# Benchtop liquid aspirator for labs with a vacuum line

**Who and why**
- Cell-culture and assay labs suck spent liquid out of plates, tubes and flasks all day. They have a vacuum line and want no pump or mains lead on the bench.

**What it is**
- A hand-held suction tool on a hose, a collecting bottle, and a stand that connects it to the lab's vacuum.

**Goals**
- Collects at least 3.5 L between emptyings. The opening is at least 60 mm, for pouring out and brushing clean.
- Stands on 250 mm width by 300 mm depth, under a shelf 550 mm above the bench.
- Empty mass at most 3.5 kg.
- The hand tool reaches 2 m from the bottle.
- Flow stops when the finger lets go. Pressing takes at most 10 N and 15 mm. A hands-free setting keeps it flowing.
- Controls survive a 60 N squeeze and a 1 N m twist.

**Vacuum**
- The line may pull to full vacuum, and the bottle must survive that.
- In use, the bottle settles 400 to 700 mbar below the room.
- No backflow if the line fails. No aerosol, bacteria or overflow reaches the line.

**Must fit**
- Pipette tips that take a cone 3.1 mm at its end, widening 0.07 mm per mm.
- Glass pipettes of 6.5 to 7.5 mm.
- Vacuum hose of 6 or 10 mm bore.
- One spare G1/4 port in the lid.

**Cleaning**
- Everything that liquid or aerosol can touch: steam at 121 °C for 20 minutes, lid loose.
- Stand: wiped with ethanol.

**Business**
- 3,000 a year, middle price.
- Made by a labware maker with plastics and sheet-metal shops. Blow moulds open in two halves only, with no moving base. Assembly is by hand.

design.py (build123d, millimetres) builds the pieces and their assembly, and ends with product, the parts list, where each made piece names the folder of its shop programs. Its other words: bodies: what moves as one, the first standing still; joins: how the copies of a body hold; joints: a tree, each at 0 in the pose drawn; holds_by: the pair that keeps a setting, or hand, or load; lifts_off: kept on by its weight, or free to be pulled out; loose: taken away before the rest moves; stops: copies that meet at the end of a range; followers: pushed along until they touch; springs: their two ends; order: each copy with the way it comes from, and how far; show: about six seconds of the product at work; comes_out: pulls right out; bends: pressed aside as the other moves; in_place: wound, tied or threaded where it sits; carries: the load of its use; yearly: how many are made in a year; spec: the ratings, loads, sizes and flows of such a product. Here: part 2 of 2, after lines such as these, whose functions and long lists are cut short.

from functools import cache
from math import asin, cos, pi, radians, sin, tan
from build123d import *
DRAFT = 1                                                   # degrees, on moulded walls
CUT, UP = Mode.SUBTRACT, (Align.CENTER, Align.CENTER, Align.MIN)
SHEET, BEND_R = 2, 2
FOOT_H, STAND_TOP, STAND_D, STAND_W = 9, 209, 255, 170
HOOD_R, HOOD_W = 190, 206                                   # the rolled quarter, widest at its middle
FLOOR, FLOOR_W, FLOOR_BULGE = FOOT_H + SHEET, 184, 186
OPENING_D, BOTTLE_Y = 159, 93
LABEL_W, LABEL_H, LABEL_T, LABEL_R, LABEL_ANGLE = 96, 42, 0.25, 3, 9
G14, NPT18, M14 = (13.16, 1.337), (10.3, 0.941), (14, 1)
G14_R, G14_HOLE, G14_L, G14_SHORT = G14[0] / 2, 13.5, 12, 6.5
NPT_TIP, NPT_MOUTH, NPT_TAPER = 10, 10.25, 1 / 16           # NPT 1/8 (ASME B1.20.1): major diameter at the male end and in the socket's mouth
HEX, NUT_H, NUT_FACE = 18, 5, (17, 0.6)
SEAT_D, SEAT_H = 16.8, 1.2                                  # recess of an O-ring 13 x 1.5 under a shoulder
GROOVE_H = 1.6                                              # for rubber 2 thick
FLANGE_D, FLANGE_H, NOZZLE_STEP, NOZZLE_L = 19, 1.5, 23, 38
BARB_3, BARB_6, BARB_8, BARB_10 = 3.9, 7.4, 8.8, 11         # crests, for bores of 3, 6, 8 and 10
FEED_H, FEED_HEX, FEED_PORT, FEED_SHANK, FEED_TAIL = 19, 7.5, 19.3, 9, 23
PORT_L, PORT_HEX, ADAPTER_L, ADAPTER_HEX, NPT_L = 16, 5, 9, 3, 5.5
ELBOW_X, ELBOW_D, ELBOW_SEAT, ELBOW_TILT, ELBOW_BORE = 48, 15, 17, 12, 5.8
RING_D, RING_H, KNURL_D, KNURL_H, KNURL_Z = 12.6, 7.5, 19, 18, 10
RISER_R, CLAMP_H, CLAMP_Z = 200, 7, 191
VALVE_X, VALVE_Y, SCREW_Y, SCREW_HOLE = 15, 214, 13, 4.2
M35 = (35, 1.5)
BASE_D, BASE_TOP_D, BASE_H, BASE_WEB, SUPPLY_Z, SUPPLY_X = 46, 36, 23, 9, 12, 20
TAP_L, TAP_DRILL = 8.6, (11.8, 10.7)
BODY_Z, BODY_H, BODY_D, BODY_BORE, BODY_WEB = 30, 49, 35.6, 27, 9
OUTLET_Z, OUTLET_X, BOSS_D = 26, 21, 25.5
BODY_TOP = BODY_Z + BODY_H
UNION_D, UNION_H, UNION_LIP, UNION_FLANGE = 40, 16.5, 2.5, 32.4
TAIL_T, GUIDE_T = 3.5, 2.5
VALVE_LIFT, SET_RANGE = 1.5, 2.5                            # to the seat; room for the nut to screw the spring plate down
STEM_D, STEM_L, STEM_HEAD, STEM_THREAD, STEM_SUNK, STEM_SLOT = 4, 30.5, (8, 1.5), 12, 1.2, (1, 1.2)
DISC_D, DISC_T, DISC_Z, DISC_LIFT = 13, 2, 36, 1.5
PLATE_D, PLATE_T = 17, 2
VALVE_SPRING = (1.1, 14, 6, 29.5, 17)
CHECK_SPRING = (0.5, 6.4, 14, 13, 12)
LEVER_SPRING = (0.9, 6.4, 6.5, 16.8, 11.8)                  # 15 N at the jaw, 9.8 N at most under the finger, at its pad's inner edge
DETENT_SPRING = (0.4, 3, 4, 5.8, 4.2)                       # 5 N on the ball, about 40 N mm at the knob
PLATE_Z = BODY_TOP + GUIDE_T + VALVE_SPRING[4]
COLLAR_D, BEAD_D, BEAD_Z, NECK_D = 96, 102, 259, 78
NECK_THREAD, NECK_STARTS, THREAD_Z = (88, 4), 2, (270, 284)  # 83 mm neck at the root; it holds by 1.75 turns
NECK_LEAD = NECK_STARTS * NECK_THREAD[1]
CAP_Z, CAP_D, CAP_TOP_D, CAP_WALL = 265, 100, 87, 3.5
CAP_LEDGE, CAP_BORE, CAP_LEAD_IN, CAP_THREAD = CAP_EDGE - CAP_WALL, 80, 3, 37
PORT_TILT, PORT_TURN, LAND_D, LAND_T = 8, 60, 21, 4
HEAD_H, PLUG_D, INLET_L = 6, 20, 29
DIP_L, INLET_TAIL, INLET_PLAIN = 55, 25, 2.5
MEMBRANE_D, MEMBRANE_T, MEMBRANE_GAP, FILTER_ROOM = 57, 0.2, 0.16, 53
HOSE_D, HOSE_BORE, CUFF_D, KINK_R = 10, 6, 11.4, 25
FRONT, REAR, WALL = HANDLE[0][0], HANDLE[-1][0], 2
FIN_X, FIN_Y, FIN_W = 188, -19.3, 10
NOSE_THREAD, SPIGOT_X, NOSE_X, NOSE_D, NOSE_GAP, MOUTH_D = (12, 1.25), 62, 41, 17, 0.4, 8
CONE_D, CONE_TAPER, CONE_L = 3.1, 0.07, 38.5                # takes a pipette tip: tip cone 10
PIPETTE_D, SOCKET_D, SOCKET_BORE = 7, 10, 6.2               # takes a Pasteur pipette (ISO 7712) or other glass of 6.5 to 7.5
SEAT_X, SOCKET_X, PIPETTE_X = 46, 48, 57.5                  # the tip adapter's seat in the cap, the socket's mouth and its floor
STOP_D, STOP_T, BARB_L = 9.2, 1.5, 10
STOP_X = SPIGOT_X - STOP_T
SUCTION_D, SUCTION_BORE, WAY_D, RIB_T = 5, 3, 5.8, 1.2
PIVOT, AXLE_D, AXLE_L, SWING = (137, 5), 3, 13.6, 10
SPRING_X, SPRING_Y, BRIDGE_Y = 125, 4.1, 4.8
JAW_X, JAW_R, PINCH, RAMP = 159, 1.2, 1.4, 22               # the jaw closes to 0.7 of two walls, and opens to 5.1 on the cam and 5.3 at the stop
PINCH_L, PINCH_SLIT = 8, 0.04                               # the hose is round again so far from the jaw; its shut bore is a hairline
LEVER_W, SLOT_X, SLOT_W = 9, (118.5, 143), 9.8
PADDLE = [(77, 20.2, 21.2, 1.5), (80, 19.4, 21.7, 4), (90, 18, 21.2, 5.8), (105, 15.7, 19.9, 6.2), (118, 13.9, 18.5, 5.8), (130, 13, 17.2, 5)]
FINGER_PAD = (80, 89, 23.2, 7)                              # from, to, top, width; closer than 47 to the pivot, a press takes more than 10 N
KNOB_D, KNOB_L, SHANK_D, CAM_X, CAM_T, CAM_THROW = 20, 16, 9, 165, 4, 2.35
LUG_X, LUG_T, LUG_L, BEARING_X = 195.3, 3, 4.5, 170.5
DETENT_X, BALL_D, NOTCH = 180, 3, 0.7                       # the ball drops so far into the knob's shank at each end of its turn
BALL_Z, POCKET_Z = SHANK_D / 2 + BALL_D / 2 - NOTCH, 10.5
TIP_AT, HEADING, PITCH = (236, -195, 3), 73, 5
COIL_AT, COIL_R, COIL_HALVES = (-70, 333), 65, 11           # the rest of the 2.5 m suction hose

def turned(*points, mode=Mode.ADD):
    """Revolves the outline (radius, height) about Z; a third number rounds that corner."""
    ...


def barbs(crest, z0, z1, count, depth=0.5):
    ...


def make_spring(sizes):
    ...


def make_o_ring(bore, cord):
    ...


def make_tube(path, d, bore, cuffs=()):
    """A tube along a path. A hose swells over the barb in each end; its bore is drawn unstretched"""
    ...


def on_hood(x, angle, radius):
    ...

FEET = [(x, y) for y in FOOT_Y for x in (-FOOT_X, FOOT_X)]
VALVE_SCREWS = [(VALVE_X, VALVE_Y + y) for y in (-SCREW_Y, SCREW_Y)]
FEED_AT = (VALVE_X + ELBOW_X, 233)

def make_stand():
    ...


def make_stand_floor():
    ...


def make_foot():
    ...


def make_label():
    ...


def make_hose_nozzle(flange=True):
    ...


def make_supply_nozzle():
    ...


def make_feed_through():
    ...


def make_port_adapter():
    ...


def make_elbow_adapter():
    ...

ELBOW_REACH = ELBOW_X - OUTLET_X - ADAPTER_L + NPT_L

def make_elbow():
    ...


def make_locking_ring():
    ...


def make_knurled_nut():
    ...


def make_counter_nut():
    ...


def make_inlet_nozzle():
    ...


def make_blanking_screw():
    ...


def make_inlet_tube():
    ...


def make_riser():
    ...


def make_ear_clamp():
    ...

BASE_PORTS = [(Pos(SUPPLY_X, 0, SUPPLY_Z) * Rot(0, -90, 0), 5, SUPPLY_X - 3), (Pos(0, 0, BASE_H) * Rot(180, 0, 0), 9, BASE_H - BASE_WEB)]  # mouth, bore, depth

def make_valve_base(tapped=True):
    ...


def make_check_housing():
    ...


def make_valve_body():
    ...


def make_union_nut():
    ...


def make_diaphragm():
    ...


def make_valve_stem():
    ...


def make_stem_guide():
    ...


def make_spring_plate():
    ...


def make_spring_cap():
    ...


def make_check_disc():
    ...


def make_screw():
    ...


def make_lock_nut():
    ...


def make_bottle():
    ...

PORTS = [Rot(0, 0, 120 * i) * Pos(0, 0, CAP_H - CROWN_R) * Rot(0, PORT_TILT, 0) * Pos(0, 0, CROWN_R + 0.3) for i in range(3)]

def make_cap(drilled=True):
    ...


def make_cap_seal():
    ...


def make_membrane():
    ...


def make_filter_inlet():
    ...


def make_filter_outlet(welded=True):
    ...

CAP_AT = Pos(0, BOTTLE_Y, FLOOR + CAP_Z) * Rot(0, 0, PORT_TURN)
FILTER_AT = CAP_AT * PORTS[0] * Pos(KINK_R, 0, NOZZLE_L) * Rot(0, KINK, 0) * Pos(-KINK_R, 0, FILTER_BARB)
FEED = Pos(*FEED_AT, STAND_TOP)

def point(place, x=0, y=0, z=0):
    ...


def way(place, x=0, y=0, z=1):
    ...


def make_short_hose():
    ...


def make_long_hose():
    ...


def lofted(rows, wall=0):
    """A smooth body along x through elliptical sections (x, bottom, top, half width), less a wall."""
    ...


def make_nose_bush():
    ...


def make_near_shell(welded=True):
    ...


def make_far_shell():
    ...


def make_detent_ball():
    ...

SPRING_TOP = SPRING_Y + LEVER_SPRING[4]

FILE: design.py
def lever_core():
    """The spring's pocket and the coring of the neck, open below"""
    with BuildPart() as core:
        with Locations(Pos(SPRING_X, SPRING_TOP, 0) * Rot(90, 0, 0)):
            Cone(3.4, 3.65, SPRING_TOP, align=UP)
        for x0, x1, top, width in ((SPRING_X + 4.7, PIVOT[0] - 3.2, 12.8, 4.8), (PIVOT[0] - 4, PIVOT[0] + 1.5, 8.4, 4.6)):
            with BuildSketch(Plane.XZ):
                with Locations(((x0 + x1) / 2, 0)):
                    Rectangle(x1 - x0, width)
            extrude(amount=-top, taper=DRAFT)
    return core.part


def make_lever():
    (px, py), swing, jaw_y, tail_y = PIVOT, radians(SWING), PINCH - SUCTION_D / 2, SHANK_D / 2
    heel = Vector(JAW_X, jaw_y + JAW_R) + Vector(0, -JAW_R).rotate(Axis.Z, RAMP)
    ramp = heel + Vector(4, 0).rotate(Axis.Z, RAMP)                                    # leads the hose under the jaw
    cup_x = SPRING_X - 4.5
    cup_y = py + (BRIDGE_Y - py + (px - cup_x) * sin(swing)) / cos(swing)              # lands on the bridge at full swing
    with BuildPart() as lever:
        with BuildSketch():
            with BuildLine():
                Polyline(heel, ramp, (CAM_X - 1.2, tail_y), (CAM_X + 3, tail_y), (CAM_X + 3, 6.7), (JAW_X + 2, 7.4), (px + 4.5, 7.4), (131.5, 17), (cup_x, 18.1),
                         (cup_x, cup_y), (px - 6.5, cup_y), (px - 2.5, 3), (JAW_X - 2, 3.2), (JAW_X - JAW_R, jaw_y + JAW_R))
                ThreePointArc((JAW_X - JAW_R, jaw_y + JAW_R), (JAW_X, jaw_y), heel)
            make_face()
            fillet(vertices().sort_by_distance((131.5, 17, 0))[0], 3)
        extrude(amount=LEVER_W / 2, both=True, taper=0.6)
        add(lofted(PADDLE))
        with BuildSketch():                                 # finger pad, rooted inside the paddle
            x0, x1, top, width = FINGER_PAD
            Polygon((x0, 20.4), (x1, 19.8), (x1, top), (x0, top), align=None)
            fillet(vertices().group_by(Axis.Y)[-1], 0.8)
        extrude(amount=width / 2, both=True, taper=2)
        with Locations(PIVOT):                              # stub axles
            Cylinder(AXLE_D / 2, AXLE_L)
        chamfer([edge for end in (0, -1) for edge in edges().group_by(Axis.Z)[end]], 0.3)
        add(lever_core(), mode=CUT)
        with Locations((JAW_X + 1.3, 3.3)):                 # cores the jaw
            Cylinder(1.4, LEVER_W, mode=CUT)
    return lever.part


def make_mode_knob():
    with BuildPart() as knob:                               # z = 0 at the handle's rear face; the cam's lobe points along +x
        r, shank, cam_z, flanks = KNOB_D / 2, SHANK_D / 2, CAM_X - REAR, BALL_D / sin(pi / 4)
        turned((0, cam_z), (shank, cam_z), (shank, -4.6), (6.5, -4.6), (6.5, -2.8), (shank, -2.8), (shank, 0.3), (r, 0.3), (r - 0.9, KNOB_L, 2.2), (r - 3.3, KNOB_L),
               (r - 3.55, 2.8), (shank + 0.3, 2.8), (shank, KNOB_L), (0, KNOB_L))
        with PolarLocations(r + 0.5, 12, 15):
            with Locations(Pos(0, 0, 3) * Rot(0, -3.3, 0)):
                Cone(1.2, 1.4, KNOB_L, align=UP, mode=CUT)
        with BuildSketch(Plane.XY.offset(0.3)):             # pointer
            with Locations((0, 0.6 - r)):
                SlotOverall(4, 2.4, rotation=90)
        extrude(amount=KNOB_L + 1.2, taper=DRAFT)
        with BuildSketch(Plane.XY.offset(cam_z)):           # the cam lifts the lever's tail
            with Locations((CAM_THROW, 0)):
                Circle(shank + CAM_THROW)
        extrude(amount=CAM_T)
        with BuildSketch(Plane.XY.offset(DETENT_X - REAR)):  # two notches of 90 degrees for the ball
            with PolarLocations(BALL_Z, 2, 90):
                Trapezoid(flanks, BALL_D / 2 + 0.1, 45, rotation=90, align=(Align.CENTER, Align.MIN))
        extrude(amount=BALL_D / 2 + 0.5, both=True, mode=CUT)
        with Locations((0, 0, LUG_X - REAR - 0.3)):
            Box(8.3, LUG_T, LUG_L, align=(Align.MIN, Align.CENTER, Align.MIN))
        turned((0, cam_z), (3, cam_z), (2.75, -15), (3.05, KNOB_L - 1), (3.6, KNOB_L), (0, KNOB_L), mode=CUT)
    return knob.part


def make_nose_cap():
    with BuildPart() as cap:                                # z is measured from the tip; inside, a seat clamps the tip adapter and a cone closes the socket
        end, r, thread = FRONT - NOSE_GAP, NOSE_D / 2, NOSE_THREAD[0] / 2
        mouth, wide = MOUTH_D / 2, SOCKET_D / 2 + 0.25
        turned((mouth + 0.3, NOSE_X), (5.7, NOSE_X, 1), (r - 0.5, NOSE_X + 14, 60), (r, end), (thread, end), (thread, SPIGOT_X - 1), (wide + 0.05, SPIGOT_X - 1),
               (wide, SOCKET_X + 7.5), (mouth + 0.6, SOCKET_X), (mouth + 0.55, SEAT_X + 1), (mouth + 0.05, SEAT_X), (mouth, NOSE_X + 0.5))
        with PolarLocations(6.1, 12):
            with Locations(Pos(0, 0, NOSE_X - 1) * Rot(0, 7.5, 0)):
                Cylinder(0.9, 18, align=UP, mode=CUT)
    return cap.part


def make_tip_adapter():
    with BuildPart() as cone:                               # glass-filled, so that the slim cone bears a knock; its shank is a pipette's
        root, collar, flange, shank = (CONE_D + CONE_TAPER * CONE_L) / 2, MOUTH_D / 2 - 0.05, MOUTH_D / 2 + 0.4, PIPETTE_D / 2
        turned((0.75, 0), (CONE_D / 2, 0), (root, CONE_L), (collar - 0.1, CONE_L, 0.4), (collar, SEAT_X - 0.2), (flange, SEAT_X + 0.7), (flange, SOCKET_X - 0.3),
               (shank + 0.05, SOCKET_X - 0.3), (shank - 0.05, PIPETTE_X), (2.55, PIPETTE_X), (2.4, CONE_L + 3), (root - 0.9, CONE_L + 0.5))
        split(bisect_by=Plane.YZ.offset(MOUTH_D / 2), keep=Keep.BOTTOM)  # a flat on the flange sinks the gate
    return cone.part


def make_pipette_socket():
    with BuildPart() as sleeve:
        r, bore = SOCKET_D / 2, SOCKET_BORE / 2
        turned((bore + 0.8, SOCKET_X), (r - 0.4, SOCKET_X), (r, SOCKET_X + 1), (STOP_D / 2, STOP_X), (bore, STOP_X), (bore + 0.1, SOCKET_X + 1.2))
    return sleeve.part


def make_hose_connector():
    with BuildPart() as connector:                          # the socket is stretched over its spigot, whose face stops the pipette
        face, spigot = PIPETTE_X - STOP_X, PIPETTE_D / 2
        turned((2.3, face), (spigot - 0.2, face), (spigot, face + 0.6), (spigot, 0), (STOP_D / 2, 0), (STOP_D / 2, STOP_T), (BARB_3 / 2 - 0.2, STOP_T),
               *barbs(BARB_3, STOP_T + 3, STOP_T + BARB_L, 2, 0.2), (0.9, STOP_T + BARB_L), (1, STOP_T - 0.5))
    return connector.part


HAND = Pos(*TIP_AT) * Rot(0, 0, HEADING) * Rot(0, -PITCH, 0) * Rot(90, 0, 0)
NOSE = HAND * Rot(0, 90, 0)
KNOB = HAND * Pos(REAR, 0, 0) * Rot(0, 90, 0) * Rot(0, 0, -90)


def suction_path():
    (x, y), z = COIL_AT, SUCTION_D / 2
    with BuildLine() as path:                               # runs right through the handle
        inside = Line(point(HAND, SPIGOT_X), point(HAND, REAR + KNOB_L + 2))
        slack = Spline(inside @ 1, point(HAND, 255, -3), (308, 130, 9), (235, 232, z + 0.3), (100, y - COIL_R, z), tangents=(inside % 1, (-1, 0, 0)), tangent_scalars=(1, 1))
        last = Line(slack @ 1, (x, y - COIL_R, z))
        for i in range(COIL_HALVES):
            last = TangentArc(last @ 1, last @ 1 + Vector(0, (-1) ** i * (2 * COIL_R - i * (SUCTION_D + 0.5)), 0), tangent=last % 1)
    return path.wire()


def make_suction_hose():
    shut = SUCTION_BORE - PINCH_SLIT
    with BuildPart() as pinch:                              # flat on the anvil, wall on wall, with its girth kept; the jaw squeezes the two walls
        for d, mode in ((SUCTION_D, Mode.ADD), (SUCTION_BORE, CUT)):
            for x, sunk in ((0, shut), (JAW_R, shut), (PINCH_L, 0)):
                with BuildSketch(Plane.YZ.offset(x)):
                    with Locations((-sunk / 2, 0)):
                        SlotOverall(d + (pi / 2 - 1) * sunk, d - sunk, rotation=90)
            loft(ruled=True, mode=mode)
        mirror(about=Plane.YZ)
    with BuildPart() as hose:
        add(make_tube(suction_path(), SUCTION_D, SUCTION_BORE))
        with Locations(HAND * Pos(JAW_X, 0, 0)):
            Box(2 * PINCH_L, 2 * SUCTION_D, 2 * SUCTION_D, mode=CUT)
            add(pinch.part)
    return hose.part


VALVE = Pos(VALVE_X, VALVE_Y, FLOOR)
SUPPLY = VALVE * Pos(SUPPLY_X, 0, SUPPLY_Z) * Rot(0, 90, 0)
OUTLET = VALVE * Pos(OUTLET_X, 0, BODY_Z + OUTLET_Z) * Rot(0, 90, 0)
ELBOW_AT = VALVE * Pos(ELBOW_X, 0, BODY_Z + OUTLET_Z)
ELBOW = ELBOW_AT * Rot(-ELBOW_TILT, 0, 0)
LABEL = Pos(on_hood(0, radians(LABEL_ANGLE), HOOD_R)) * Rot(90 - LABEL_ANGLE, 0, 0)
CAP_PORTS = [CAP_AT * p for p in PORTS]
FLIP = Rot(180, 0, 0)


def up(z):
    return Pos(0, 0, z)


if __name__ == "__main__":
    foot, nozzle, counter_nut, union_nut, screw = make_foot(), make_hose_nozzle(), make_counter_nut(), make_union_nut(), make_screw()
    face_ring, socket_ring = make_o_ring(13, 1.5), make_o_ring(8, 1.5)
    assembly = Compound(children=[
        Location() * make_stand(),  # Stand-1
        Location() * make_stand_floor(),  # Stand floor-1
        *[Pos(x, y) * foot for x, y in FEET],  # Foot
        LABEL * make_label(),  # Label-1
        VALVE * make_valve_base(),  # Valve base-1
        *[Pos(x, y, FOOT_H) * FLIP * screw for x, y in VALVE_SCREWS],  # Base screw
        VALVE * up(BASE_H) * make_check_housing(),  # Check housing-1
        VALVE * up(DISC_Z - CHECK_SPRING[4]) * make_spring(CHECK_SPRING),  # Check spring-1
        VALVE * up(DISC_Z) * make_check_disc(),  # Check disc-1
        VALVE * up(BODY_Z + GROOVE_H / 2) * make_o_ring(26, 2),  # Body O-ring-1
        VALVE * up(BODY_Z) * make_valve_body(),  # Valve body-1
        VALVE * up(BODY_Z - TAIL_T) * FLIP * union_nut,  # Union nut-1
        VALVE * up(BODY_TOP + 2 * GUIDE_T) * union_nut,  # Union nut-2
        VALVE * up(BODY_TOP) * make_diaphragm(),  # Diaphragm-1
        VALVE * up(BODY_TOP - STEM_SUNK) * make_valve_stem(),  # Valve stem-1
        VALVE * up(BODY_TOP) * make_stem_guide(),  # Stem guide-1
        VALVE * up(BODY_TOP + GUIDE_T) * make_spring(VALVE_SPRING),  # Valve spring-1
        VALVE * up(PLATE_Z) * make_spring_plate(),  # Spring plate-1
        VALVE * up(PLATE_Z + PLATE_T) * make_lock_nut(),  # Setting nut-1
        VALVE * up(BODY_TOP + GUIDE_T) * make_spring_cap(),  # Spring cap-1
        SUPPLY * make_port_adapter(),  # Port adapter-1
        SUPPLY * up(PORT_L) * make_supply_nozzle(),  # Supply nozzle-1
        OUTLET * make_elbow_adapter(),  # Elbow adapter-1
        ELBOW * make_elbow(),  # Elbow-1
        ELBOW * up(ELBOW_SEAT) * make_locking_ring(),  # Locking ring-1
        ELBOW * up(KNURL_Z) * make_knurled_nut(),  # Knurled nut-1
        ELBOW_AT * make_riser(),  # Riser-1
        Pos(*FEED_AT, CLAMP_Z) * make_ear_clamp(),  # Ear clamp-1
        FEED * make_feed_through(),  # Feed-through-1
        FEED * up(-SHEET) * FLIP * counter_nut,  # Counter nut-1
        FEED * up(FEED_PORT) * nozzle,  # Hose nozzle-1
        *[p * up(-G14_L - SEAT_H / 2) * socket_ring for p in (SUPPLY * up(PORT_L), FEED * up(FEED_PORT))],  # Socket O-ring
        *[p * up(-SEAT_H / 2) * face_ring for p in (*CAP_PORTS, VALVE * up(BASE_H), SUPPLY, OUTLET)],  # Port O-ring
        Pos(0, BOTTLE_Y, FLOOR) * make_bottle(),  # Bottle-1
        CAP_AT * make_cap(),  # Cap-1
        CAP_AT * up(CAP_LEDGE) * make_cap_seal(),  # Cap seal-1
        CAP_PORTS[0] * nozzle,  # Hose nozzle-2
        CAP_PORTS[1] * make_blanking_screw(),  # Blanking screw-1
        CAP_PORTS[2] * make_inlet_nozzle(),  # Inlet nozzle-1
        *[p * up(-LAND_T) * FLIP * counter_nut for p in CAP_PORTS],  # Counter nut
        CAP_PORTS[2] * up(-G14_L) * FLIP * make_inlet_tube(),  # Inlet tube-1
        CAP_PORTS[0] * make_short_hose(),  # Short hose-1
        FILTER_AT * FLIP * make_filter_inlet(),  # Filter inlet-1
        FILTER_AT * up((MEMBRANE_GAP - MEMBRANE_T) / 2) * make_membrane(),  # Filter membrane-1
        FILTER_AT * up(MEMBRANE_GAP) * make_filter_outlet(),  # Filter outlet-1
        Location() * make_long_hose(),  # Long hose-1
        HAND * make_far_shell(),  # Far shell-1
        HAND * make_near_shell(),  # Near shell-1
        HAND * make_nose_bush(),  # Nose bush-1
        HAND * make_lever(),  # Lever-1
        HAND * Pos(SPRING_X, SPRING_Y) * Rot(-90, 0, 0) * make_spring(LEVER_SPRING),  # Lever spring-1
        KNOB * make_mode_knob(),  # Mode knob-1
        HAND * Pos(DETENT_X, 0, -POCKET_Z) * make_spring(DETENT_SPRING),  # Detent spring-1
        HAND * Pos(DETENT_X, 0, -BALL_Z) * make_detent_ball(),  # Detent ball-1
        NOSE * make_nose_cap(),  # Nose cap-1
        NOSE * make_tip_adapter(),  # Tip adapter-1
        NOSE * make_pipette_socket(),  # Pipette socket-1
        NOSE * up(STOP_X) * make_hose_connector(),  # Hose connector-1
        Location() * make_suction_hose(),  # Suction hose-1
    ])

BLACK, GREY, WHITE, MILKY = "#1c1b1d plastic", "#93a0b5 plastic", "#e8e9f0 plastic", "#dfe1e8 plastic"
MADE = {**{name: ("stainless steel 304", "#d4d6de paint") for name in ("Stand", "Stand floor")}, "Foot": ("rubber NBR", "black rubber"), "Label": ("PC", BLACK),
        "Valve base": ("PP-GF30", BLACK), "Check housing": ("PP-GF30", BLACK), "Valve body": ("PP-GF30", "#3f78b8 plastic"), "Union nut": ("acetal (POM)", GREY),
        "Check disc": ("rubber FKM", "black rubber"), "Diaphragm": ("rubber FKM", "black rubber"), "Valve stem": ("stainless steel 303", "stainless steel"),
        "Stem guide": ("acetal (POM)", WHITE), "Spring plate": ("acetal (POM)", WHITE), "Spring cap": ("PP-GF30", BLACK),
        **{name: ("stainless spring steel 301", "stainless steel") for name in ("Check spring", "Valve spring", "Lever spring", "Detent spring")},
        "Port adapter": ("PP", "#70728a plastic"), "Supply nozzle": ("PPS-GF40", BLACK), "Elbow adapter": ("PPS-GF40", "#a09790 plastic"), "Elbow": ("ETFE", MILKY),
        "Locking ring": ("PP", WHITE), "Knurled nut": ("PPS-GF40", BLACK), "Feed-through": ("PP", BLACK), "Counter nut": ("PP", "#c9c8c4 plastic"),
        "Hose nozzle": ("PPS-GF40", BLACK), "Bottle": ("PP", MILKY), "Cap": ("PP", WHITE), "Cap seal": ("silicone", WHITE), "Blanking screw": ("PPS-GF40", BLACK),
        "Inlet nozzle": ("PPS-GF40", BLACK), "Inlet tube": ("PTFE", WHITE), "Filter inlet": ("PP", MILKY), "Filter outlet": ("PP", MILKY),
        **{name: ("PP-GF30", "#cdcee6 plastic") for name in ("Far shell", "Near shell", "Nose bush")}, "Lever": ("PPS-GF40", BLACK), "Mode knob": ("PPS-GF40", BLACK),
        "Nose cap": ("PPS-GF40", BLACK), "Tip adapter": ("PPS-GF40", BLACK), "Pipette socket": ("silicone", "black rubber"), "Hose connector": ("PP", BLACK)}
pieces = {name: {"folder": name.lower().replace(" ", "_").replace("-", "_"), "material": material, "finish": finish} for name, (material, finish) in MADE.items()}


def thread(male, size, z0, z1, place=Location()):
    return {"male": male, "d": size[0], "pitch": size[1], **{end: [round(v, 3) for v in point(place, z=z)] for end, z in (("from", z0), ("to", z1))}}


ALONG_X = Rot(0, 90, 0)
SHANK, SHORT_SHANK = thread(True, G14, -G14_L, 0), thread(True, G14, -G14_SHORT, 0)
THREADS = {
    **{name: [SHANK] for name in ("Hose nozzle", "Supply nozzle", "Blanking screw")}, "Inlet nozzle": [thread(True, G14, -G14_L, -INLET_PLAIN)],
    "Counter nut": [thread(False, G14, 0, NUT_H)], "Feed-through": [thread(True, G14, -FEED_SHANK, 0), thread(False, G14, FEED_PORT - G14_L, FEED_H)],
    "Port adapter": [SHORT_SHANK, thread(False, G14, PORT_L - G14_L, PORT_L)], "Elbow adapter": [SHORT_SHANK, thread(False, NPT18, 1, ADAPTER_L) | {"taper": NPT_TAPER}],
    "Elbow": [thread(True, NPT18, -ELBOW_REACH, -13.5, ALONG_X) | {"taper": NPT_TAPER}, thread(True, M14, 9, ELBOW_SEAT)],
    "Knurled nut": [thread(False, M14, 0, ELBOW_SEAT + RING_H - KNURL_Z - 6)],
    "Valve base": [thread(False, G14, SEAT_H, TAP_L, port) for port, _, _ in BASE_PORTS],
    "Check housing": [SHORT_SHANK], "Union nut": [thread(False, M35, UNION_LIP - UNION_H, -2.8)],
    "Valve body": [thread(True, M35, 0, 11), thread(True, M35, 39.5, BODY_H), thread(False, G14, BODY_BORE / 2, OUTLET_X - SEAT_H, up(OUTLET_Z) * ALONG_X)],
    "Valve stem": [thread(True, (STEM_D, 0.7), STEM_L - STEM_THREAD, STEM_L)],
    "Bottle": [thread(True, NECK_THREAD, *THREAD_Z) | {"starts": NECK_STARTS}], "Cap": [thread(False, NECK_THREAD, CAP_LEAD_IN, CAP_THREAD) | {"starts": NECK_STARTS}],
    "Nose bush": [thread(True, NOSE_THREAD, SPIGOT_X, FRONT, ALONG_X)],
    "Nose cap": [thread(False, NOSE_THREAD, SPIGOT_X - 1, FRONT - NOSE_GAP)]}
for name, threads in THREADS.items():
    pieces[name]["threads"] = threads
pieces["Inlet tube"]["flexible"] = True                     # the same PTFE tube as the riser
pieces["Near shell"]["set"] = pieces["Filter outlet"]["set"] = True  # their weld ridges melt down once they are fitted
STAINLESS = {"material": "stainless steel 304", "finish": "stainless steel"}
pieces |= {"Base screw": {"bought": "TAPPING 3.5x9.5", **STAINLESS}, "Setting nut": {"bought": "ISO10511 M4", **STAINLESS}, "Detent ball": {"bought": f"BALL {BALL_D}", **STAINLESS},
           **{name: {"bought": f"ORING {size}", "material": "rubber FKM"} for name, size in (("Body O-ring", "26x2"), ("Socket O-ring", "8x1.5"), ("Port O-ring", "13x1.5"))},
           "Ear clamp": {"bought": "one-ear hose clamp 10 mm", **STAINLESS, "grams": 2},
           "Filter membrane": {"bought": "porous PTFE filter membrane 0.2 um on a PP backing, 57 mm", "material": "PTFE", "finish": WHITE, "grams": 0.3},
           "Riser": {"bought": "PTFE tube 10 x 8, cut to length", "material": "PTFE", "finish": "#c9d6e6 plastic", "flexible": True},
           **{name: {"bought": f"silicone hose {d} x {bore}, cut to length", "material": "silicone", "finish": "#e9e4ec plastic", "tube": d}
              for name, d, bore in (("Short hose", HOSE_D, HOSE_BORE), ("Long hose", HOSE_D, HOSE_BORE), ("Suction hose", SUCTION_D, SUCTION_BORE))}}


def copies(name, *numbers):
    return [f"{name}-{n}" for n in numbers]


def put(*names, way_in=(0, 0, 1), travel=40):
    return {"put": [n if n[0] == "@" or n[-1].isdigit() else n + "-1" for n in names], "from": way_in, "travel": travel}


DOWN, SIDE, BACKWARD, ACROSS = (0, 0, -1), (1, 0, 0), way(HAND, 1, 0, 0), way(HAND)
SPRING_ENDS = [point(HAND, SPRING_X, y) for y in (SPRING_Y, SPRING_TOP)]
CAP_TURN = round(360 * (THREAD_Z[1] - CAP_Z + 1) / NECK_LEAD)
NOSE_TURN = round(360 * (FRONT - SPIGOT_X) / NOSE_THREAD[1])

product = {
    "name": "Benchtop liquid aspirator, 4 L", "yearly": 3000, "pieces": pieces,
    "bodies": {"frame": ["Stand-1"], "handle": [name + "-1" for name in ("Far shell", "Near shell", "Nose bush", "Lever spring", "Detent spring", "Tip adapter",
                                                                           "Pipette socket", "Hose connector", "Suction hose")],
               "lever": ["Lever-1"], "knob": ["Mode knob-1"], "ball": ["Detent ball-1"], "nose": ["Nose cap-1"], "check": ["Check disc-1"],
               "valve": ["Diaphragm-1", "Valve stem-1", "Spring plate-1", "Setting nut-1"], "bottle": ["Bottle-1"],
               "cap": ["Cap-1", "Cap seal-1", "Hose nozzle-2", "Blanking screw-1", "Inlet nozzle-1", "Inlet tube-1", *copies("Counter nut", 2, 3, 4), *copies("Port O-ring", 1, 2, 3)],
               "line": ["Short hose-1", "Filter inlet-1", "Filter membrane-1", "Filter outlet-1", "Long hose-1"]},
    "joins": [["Stand-1", "Stand floor-1", "weld"],
              *[[foot, "Stand floor-1", "snap"] for foot in copies("Foot", 1, 2, 3, 4)], ["Label-1", "Stand-1", "glue"], ["Diaphragm-1", "Valve stem-1", "overmould"],
              ["Cap seal-1", "Cap-1", "snap"], ["Ear clamp-1", "Riser-1", "crimp"],
              # a compression fitting: the knurled nut closes the ring on the tube, and the tube on the spigot
              ["Riser-1", "Elbow-1", "press"], ["Locking ring-1", "Riser-1", "press"],
              # tubes and hoses are stretched over barbs
              ["Riser-1", "Feed-through-1", "press"], ["Inlet tube-1", "Inlet nozzle-1", "press"],
              ["Short hose-1", "Filter inlet-1", "press"], ["Long hose-1", "Filter outlet-1", "press"], ["Suction hose-1", "Hose connector-1", "press"],
              ["Pipette socket-1", "Hose connector-1", "press"], ["Tip adapter-1", "Pipette socket-1", "press"],
              # ultrasonic welds, drawn as melted: the membrane by its PP backing, then the filter's rim; the filter is changed whole
              ["Filter membrane-1", "Filter outlet-1", "weld"], ["Filter outlet-1", "Filter inlet-1", "weld"], ["Near shell-1", "Far shell-1", "weld"]],
    "joints": [
        {"name": "handpiece", "type": "slide", "on": "frame", "moves": "handle", "at": point(HAND, FIN_X), "axis": (0, 0, 1), "range": [0, 100], "loose": True},
        # at 0 the jaw has squeezed the hose shut, and the lever's tail rests on the knob's shank
        {"name": "lever", "type": "hinge", "on": "handle", "moves": "lever", "at": point(HAND, *PIVOT), "axis": ACROSS, "range": [0, SWING]},
        {"name": "mode", "type": "hinge", "on": "handle", "moves": "knob", "at": KNOB.position, "axis": -BACKWARD, "range": [0, 180], "holds_by": ["Mode knob-1", "Detent ball-1"]},
        {"name": "detent", "type": "slide", "on": "handle", "moves": "ball", "at": point(HAND, DETENT_X, 0, -BALL_Z), "axis": -ACROSS, "range": [0, NOTCH]},
        {"name": "nose", "type": "screw", "on": "handle", "moves": "nose", "at": point(HAND, FRONT), "axis": -BACKWARD, "pitch": NOSE_THREAD[1], "range": [0, NOSE_TURN], "comes_out": True},
        {"name": "regulator", "type": "slide", "on": "frame", "moves": "valve", "at": point(VALVE, z=BODY_TOP), "axis": DOWN, "range": [0, VALVE_LIFT], "holds_by": "load"},
        {"name": "check", "type": "slide", "on": "frame", "moves": "check", "at": point(VALVE, z=DISC_Z), "axis": DOWN, "range": [0, DISC_LIFT], "holds_by": "load"},
        # its two hoses are pulled off their nozzles one after the other
        {"name": "line", "type": "slide", "on": "frame", "moves": "line", "at": point(FEED, z=FEED_PORT + NOZZLE_STEP), "axis": (0, 0, 1), "range": [0, 240], "loose": True},
        {"name": "bottle", "type": "slide", "on": "frame", "moves": "bottle", "at": (0, BOTTLE_Y, FLOOR), "axis": (0, 0, 1), "range": [0, 200], "lifts_off": True, "comes_out": True},
        {"name": "cap", "type": "screw", "on": "bottle", "moves": "cap", "at": CAP_AT.position, "axis": (0, 0, 1), "pitch": NECK_LEAD, "range": [0, CAP_TURN], "comes_out": True}],
    "stops": [{"joint": "lever", "at": SWING, "between": ["Lever-1", "Far shell-1"]},
              *[{"joint": "mode", "at": end, "between": ["Mode knob-1", "Far shell-1"]} for end in (0, 180)],
              {"joint": "regulator", "at": 0, "between": ["Diaphragm-1", "Stem guide-1"]},
              {"joint": "check", "at": 0, "between": ["Check disc-1", "Valve body-1"]}, {"joint": "check", "at": DISC_LIFT, "between": ["Check disc-1", "Check housing-1"]}],
    "followers": [{"joint": "lever", "between": ["Lever-1", "Mode knob-1"], "toward": -1}, {"joint": "detent", "between": ["Detent ball-1", "Mode knob-1"], "toward": -1}],
    "bends": [["Diaphragm-1", "Valve body-1"], ["Suction hose-1", "Lever-1"], ["Pipette socket-1", "Nose cap-1"]],
    "springs": [{"copy": "Lever spring-1", "from": ["handle", SPRING_ENDS[0]], "to": ["lever", SPRING_ENDS[1]]},
                {"copy": "Detent spring-1", "from": ["handle", point(HAND, DETENT_X, 0, -POCKET_Z)], "to": ["ball", point(HAND, DETENT_X, 0, DETENT_SPRING[4] - POCKET_Z)]},
                {"copy": "Valve spring-1", "from": ["frame", point(VALVE, z=BODY_TOP + GUIDE_T)], "to": ["valve", point(VALVE, z=PLATE_Z)]},
                {"copy": "Check spring-1", "from": ["frame", point(VALVE, z=DISC_Z - CHECK_SPRING[4])], "to": ["check", point(VALVE, z=DISC_Z)]}],
    "order": [
        put("Stand floor"), put("Stand"), put(*copies("Foot", 1, 2, 3, 4), way_in=DOWN), put("Label", way_in=way(LABEL)),
        # the nut is set on a force gauge before the head goes in; the diaphragm is moulded round the stem
        {"group": "head", "steps": [put("Valve stem"), put("Diaphragm", way_in=DOWN), put("Stem guide"), put("Valve spring"), put("Spring plate"), put("Setting nut")]},
        {"group": "check", "steps": [put("Check housing"), put("Union nut", way_in=DOWN)]},
        # the clamp is crimped, and the knurled nut tightened, once the feed-through is in
        {"group": "riser", "steps": [put("Riser"), put("Knurled nut", way_in=-way(ELBOW)), put("Locking ring", way_in=-way(ELBOW)), put("Ear clamp")]},
        # the elbow goes in with PTFE tape, about one and a half turns past hand-tight
        {"group": "regulator", "steps": [
            put("Valve base"), put("Port O-ring-4"), put("@check"), put("Body O-ring"), put("Check spring"), put("Check disc"),
            put("Valve body"), put("@head"), put("Spring cap"), put("Union nut-2"),
            put("Port O-ring-5", "Port O-ring-6", way_in=SIDE), put("Port adapter", "Elbow adapter", way_in=SIDE), put("Socket O-ring", way_in=SIDE),
            put("Supply nozzle", "Elbow", way_in=SIDE), put("@riser", way_in=way(ELBOW))]},
        put("@regulator", way_in=SIDE, travel=120), put(*copies("Base screw", 1, 2), way_in=DOWN),
        put("Counter nut", way_in=SIDE), put("Feed-through"), put("Socket O-ring-2"), put("Hose nozzle"),
        {"group": "cap", "steps": [
            put("Cap"), *[step for i, fitting in enumerate(("Hose nozzle-2", "Blanking screw", "Inlet nozzle")) for step in (
                put(f"Port O-ring-{i + 1}", way_in=way(CAP_PORTS[i])), put(fitting, way_in=way(CAP_PORTS[i])), put(f"Counter nut-{i + 2}", way_in=-way(CAP_PORTS[i]), travel=80))],
            put("Cap seal", way_in=DOWN, travel=80), put("Inlet tube", way_in=-way(CAP_PORTS[2]), travel=90)]},
        put("Bottle", travel=210), put("@cap", travel=120),
        {"group": "line", "steps": [put("Filter outlet"), put("Filter membrane", way_in=-way(FILTER_AT)), put("Filter inlet", way_in=-way(FILTER_AT)),
                                    put("Short hose", way_in=-way(FILTER_AT)), put("Long hose", way_in=way(FILTER_AT))]},
        put("@line"),
        {"group": "lever", "steps": [put("Lever"), put("Lever spring", way_in=-way(HAND, 0, 1, 0))]},
        {"group": "adapter", "steps": [put("Hose connector"), put("Pipette socket", way_in=-BACKWARD), put("Tip adapter", way_in=-BACKWARD)]},
        # the hose is threaded with the knob at continuous, and takes the adapter while it stands out of the nose
        {"group": "handpiece", "steps": [
            put("Far shell"), put("Detent spring", way_in=ACROSS), put("Detent ball", way_in=ACROSS),
            put("Nose bush", "Mode knob", way_in=ACROSS), put("@lever", way_in=ACROSS), put("Near shell", way_in=ACROSS),
            {"put": ["Suction hose-1"], "in_place": "threaded"}, put("@adapter", way_in=-BACKWARD), put("Nose cap", way_in=-BACKWARD, travel=80)]},
        put("@handpiece")],
    "show": [{"move": {"regulator": VALVE_LIFT}, "seconds": 0.6}, {"move": {"lever": SWING, "regulator": 0, "check": DISC_LIFT}, "seconds": 1.2},
             {"move": {"lever": 0, "regulator": VALVE_LIFT, "check": 0}, "seconds": 1.2}, {"move": {"mode": 180, "regulator": 0, "check": DISC_LIFT}, "seconds": 1.6},
             {"move": {"mode": 0, "check": 0}, "seconds": 1.4}],
    "carries": [{"on": ["Bottle-1"], "newtons": 40}],
    "spec": {
        "size": [None, None, 490], "grams": 2800, "mates": [["Tip adapter-1", "tip cone 10"]],
        "wetted": ["Tip adapter-1", "Pipette socket-1", "Hose connector-1", "Suction hose-1", "Inlet nozzle-1", "Inlet tube-1", "Bottle-1", "Cap-1", "Cap seal-1", "Blanking screw-1", "Hose nozzle-2",
                   *copies("Counter nut", 2, 3, 4), *copies("Port O-ring", 1, 2, 3)],
        "meets": ["water", "ethanol", "autoclave"], "range_c": [10, 121], "bar": 1,
        # the bottle's bar acts from outside
        "loads": [{"in": "Bottle-1", "bar": 1}, {"joint": "lever", "newtons": 60}, {"joint": "mode", "newton_metres": 1}],
        "flows": [{"of": "water", "bar": 0.6, "in": point(HAND, 1), "out": suction_path().position_at(0.999), "open": {"lever": SWING}, "shut": {"lever": 0}, "bore": 1.5},
                  {"of": "air", "bar": 1, "in": point(CAP_PORTS[2], z=INLET_L - 1), "out": point(SUPPLY, z=PORT_L + NOZZLE_L - 1),
                   "open": {"regulator": 0, "check": DISC_LIFT}, "shut": {"regulator": VALVE_LIFT, "check": DISC_LIFT}}],

        "acts": [
            {"act": "push on the supply hose", "mate": "hose of 6 bore", "from": 0, "to": 15, "grip": "Supply nozzle-1", "at": point(SUPPLY, z=PORT_L + NOZZLE_L), "hold": "Stand-1",
             "by": ["the hose stretched over the barb"], "curve": [[0, 0], [4, 14], [10, 26], [15, 30]], "source": "usual values"},
            {"act": "hose on barb", "mate": "suction hose", "from": 0, "to": 10, "grip": "Inlet nozzle-1", "at": point(CAP_PORTS[2], z=INLET_L), "hold": "Cap-1",
             "by": ["the hose stretched over the barb"], "curve": [[0, 0], [3, 8], [7, 16], [10, 18]], "source": "usual values"},
            {"act": "pick up the handpiece", "joint": "handpiece", "from": 0, "to": 100, "grip": "Near shell-1", "at": point(HAND, 165, 2, 11.7),
             "by": ["its weight, and that of the hose"], "curve": [[0, 0.5], [100, 0.6]], "source": "worked"},
            {"act": "tip on", "mate": "tip 10", "from": 0, "to": 5, "grip": "Near shell-1", "at": point(HAND, 165, 2, 11.7), "hold": "Far shell-1",
             "by": ["the tip wedged on its cone"], "curve": [[0, 0], [4.4, 0.5], [5, 12]], "source": "usual values"},
            {"act": "press the lever", "joint": "lever", "from": 0, "to": SWING, "grip": "Lever-1", "at": point(HAND, FINGER_PAD[0] + 1, FINGER_PAD[2]), "hold": "Far shell-1",
             "by": ["Lever spring-1", ["Lever-1", "Suction hose-1"]], "curve": [[0, 1.3], [1, 4.1], [2, 4.9], [6, 6.6], [SWING, 8]], "source": "worked"},
            {"act": "knob detent", "joint": "mode", "from": 0, "to": 180, "grip": "Mode knob-1", "at": point(KNOB, KNOB_D / 2 - 0.5, 0, KNOB_L / 2), "hold": "Far shell-1",
             "by": ["Detent spring-1", "Lever spring-1", ["Mode knob-1", "Detent ball-1"], ["Mode knob-1", "Lever-1"]],
             "curve": [[0, 40], [5, 40], [13, 10], [45, 40], [100, 75], [165, 55], [175, 15], [180, 15]], "source": "worked"},
            {"act": "pull the tip off", "mate": "tip 10", "from": 5, "to": 0, "grip": "Near shell-1", "at": point(HAND, 165, 2, 11.7), "hold": "Far shell-1",
             "by": ["the tip wedged on its cone"], "curve": [[5, 8], [4.4, 0.5], [0, 0]], "source": "usual values"},
            {"act": "pull the filter line off", "joint": "line", "from": 0, "to": 20, "grip": "Short hose-1", "at": point(CAP_PORTS[0], 0, -CUFF_D / 2, NOZZLE_L - 7), "hold": "Cap-1",
             "by": [["Short hose-1", "Hose nozzle-2"], ["Long hose-1", "Hose nozzle-1"]], "curve": [[0, 50], [5, 38], [15, 1], [20, 0.5]], "source": "worked"},
            {"act": "lift", "joint": "bottle", "from": 0, "to": 200, "grip": "Bottle-1", "at": (0, BOTTLE_Y - COLLAR_D / 2 - 1.5, FLOOR + BEAD_Z - 2), "hold": "Stand-1",
             "by": ["the weight of 4 litres"], "curve": [[0, 47], [200, 47]], "source": "worked"},
            {"act": "screw cap open", "joint": "cap", "from": 0, "to": CAP_TURN, "grip": "Cap-1", "at": point(CAP_AT, CAP_D / 2 - 1, 0, 20), "hold": "Bottle-1",
             "by": [["Cap seal-1", "Bottle-1"]], "curve": [[0, 3000], [23, 40], [CAP_TURN, 20]], "source": "worked"},
            {"act": "screw cap close", "joint": "cap", "from": CAP_TURN, "to": 0, "grip": "Cap-1", "at": point(CAP_AT, CAP_D / 2 - 1, 0, 20), "hold": "Bottle-1",
             "by": [["Cap seal-1", "Bottle-1"]], "curve": [[CAP_TURN, 20], [23, 40], [0, 4300]], "source": "worked"},
            {"act": "fitting nut", "joint": "nose", "from": 0, "to": NOSE_TURN, "grip": "Nose cap-1", "at": point(HAND, FRONT - 5, 0, NOSE_D / 2 - 0.15), "hold": "Far shell-1",
             "by": [["Nose cap-1", "Tip adapter-1"]], "curve": [[0, 150], [20, 10], [NOSE_TURN, 5]], "source": "usual values"}]},
}
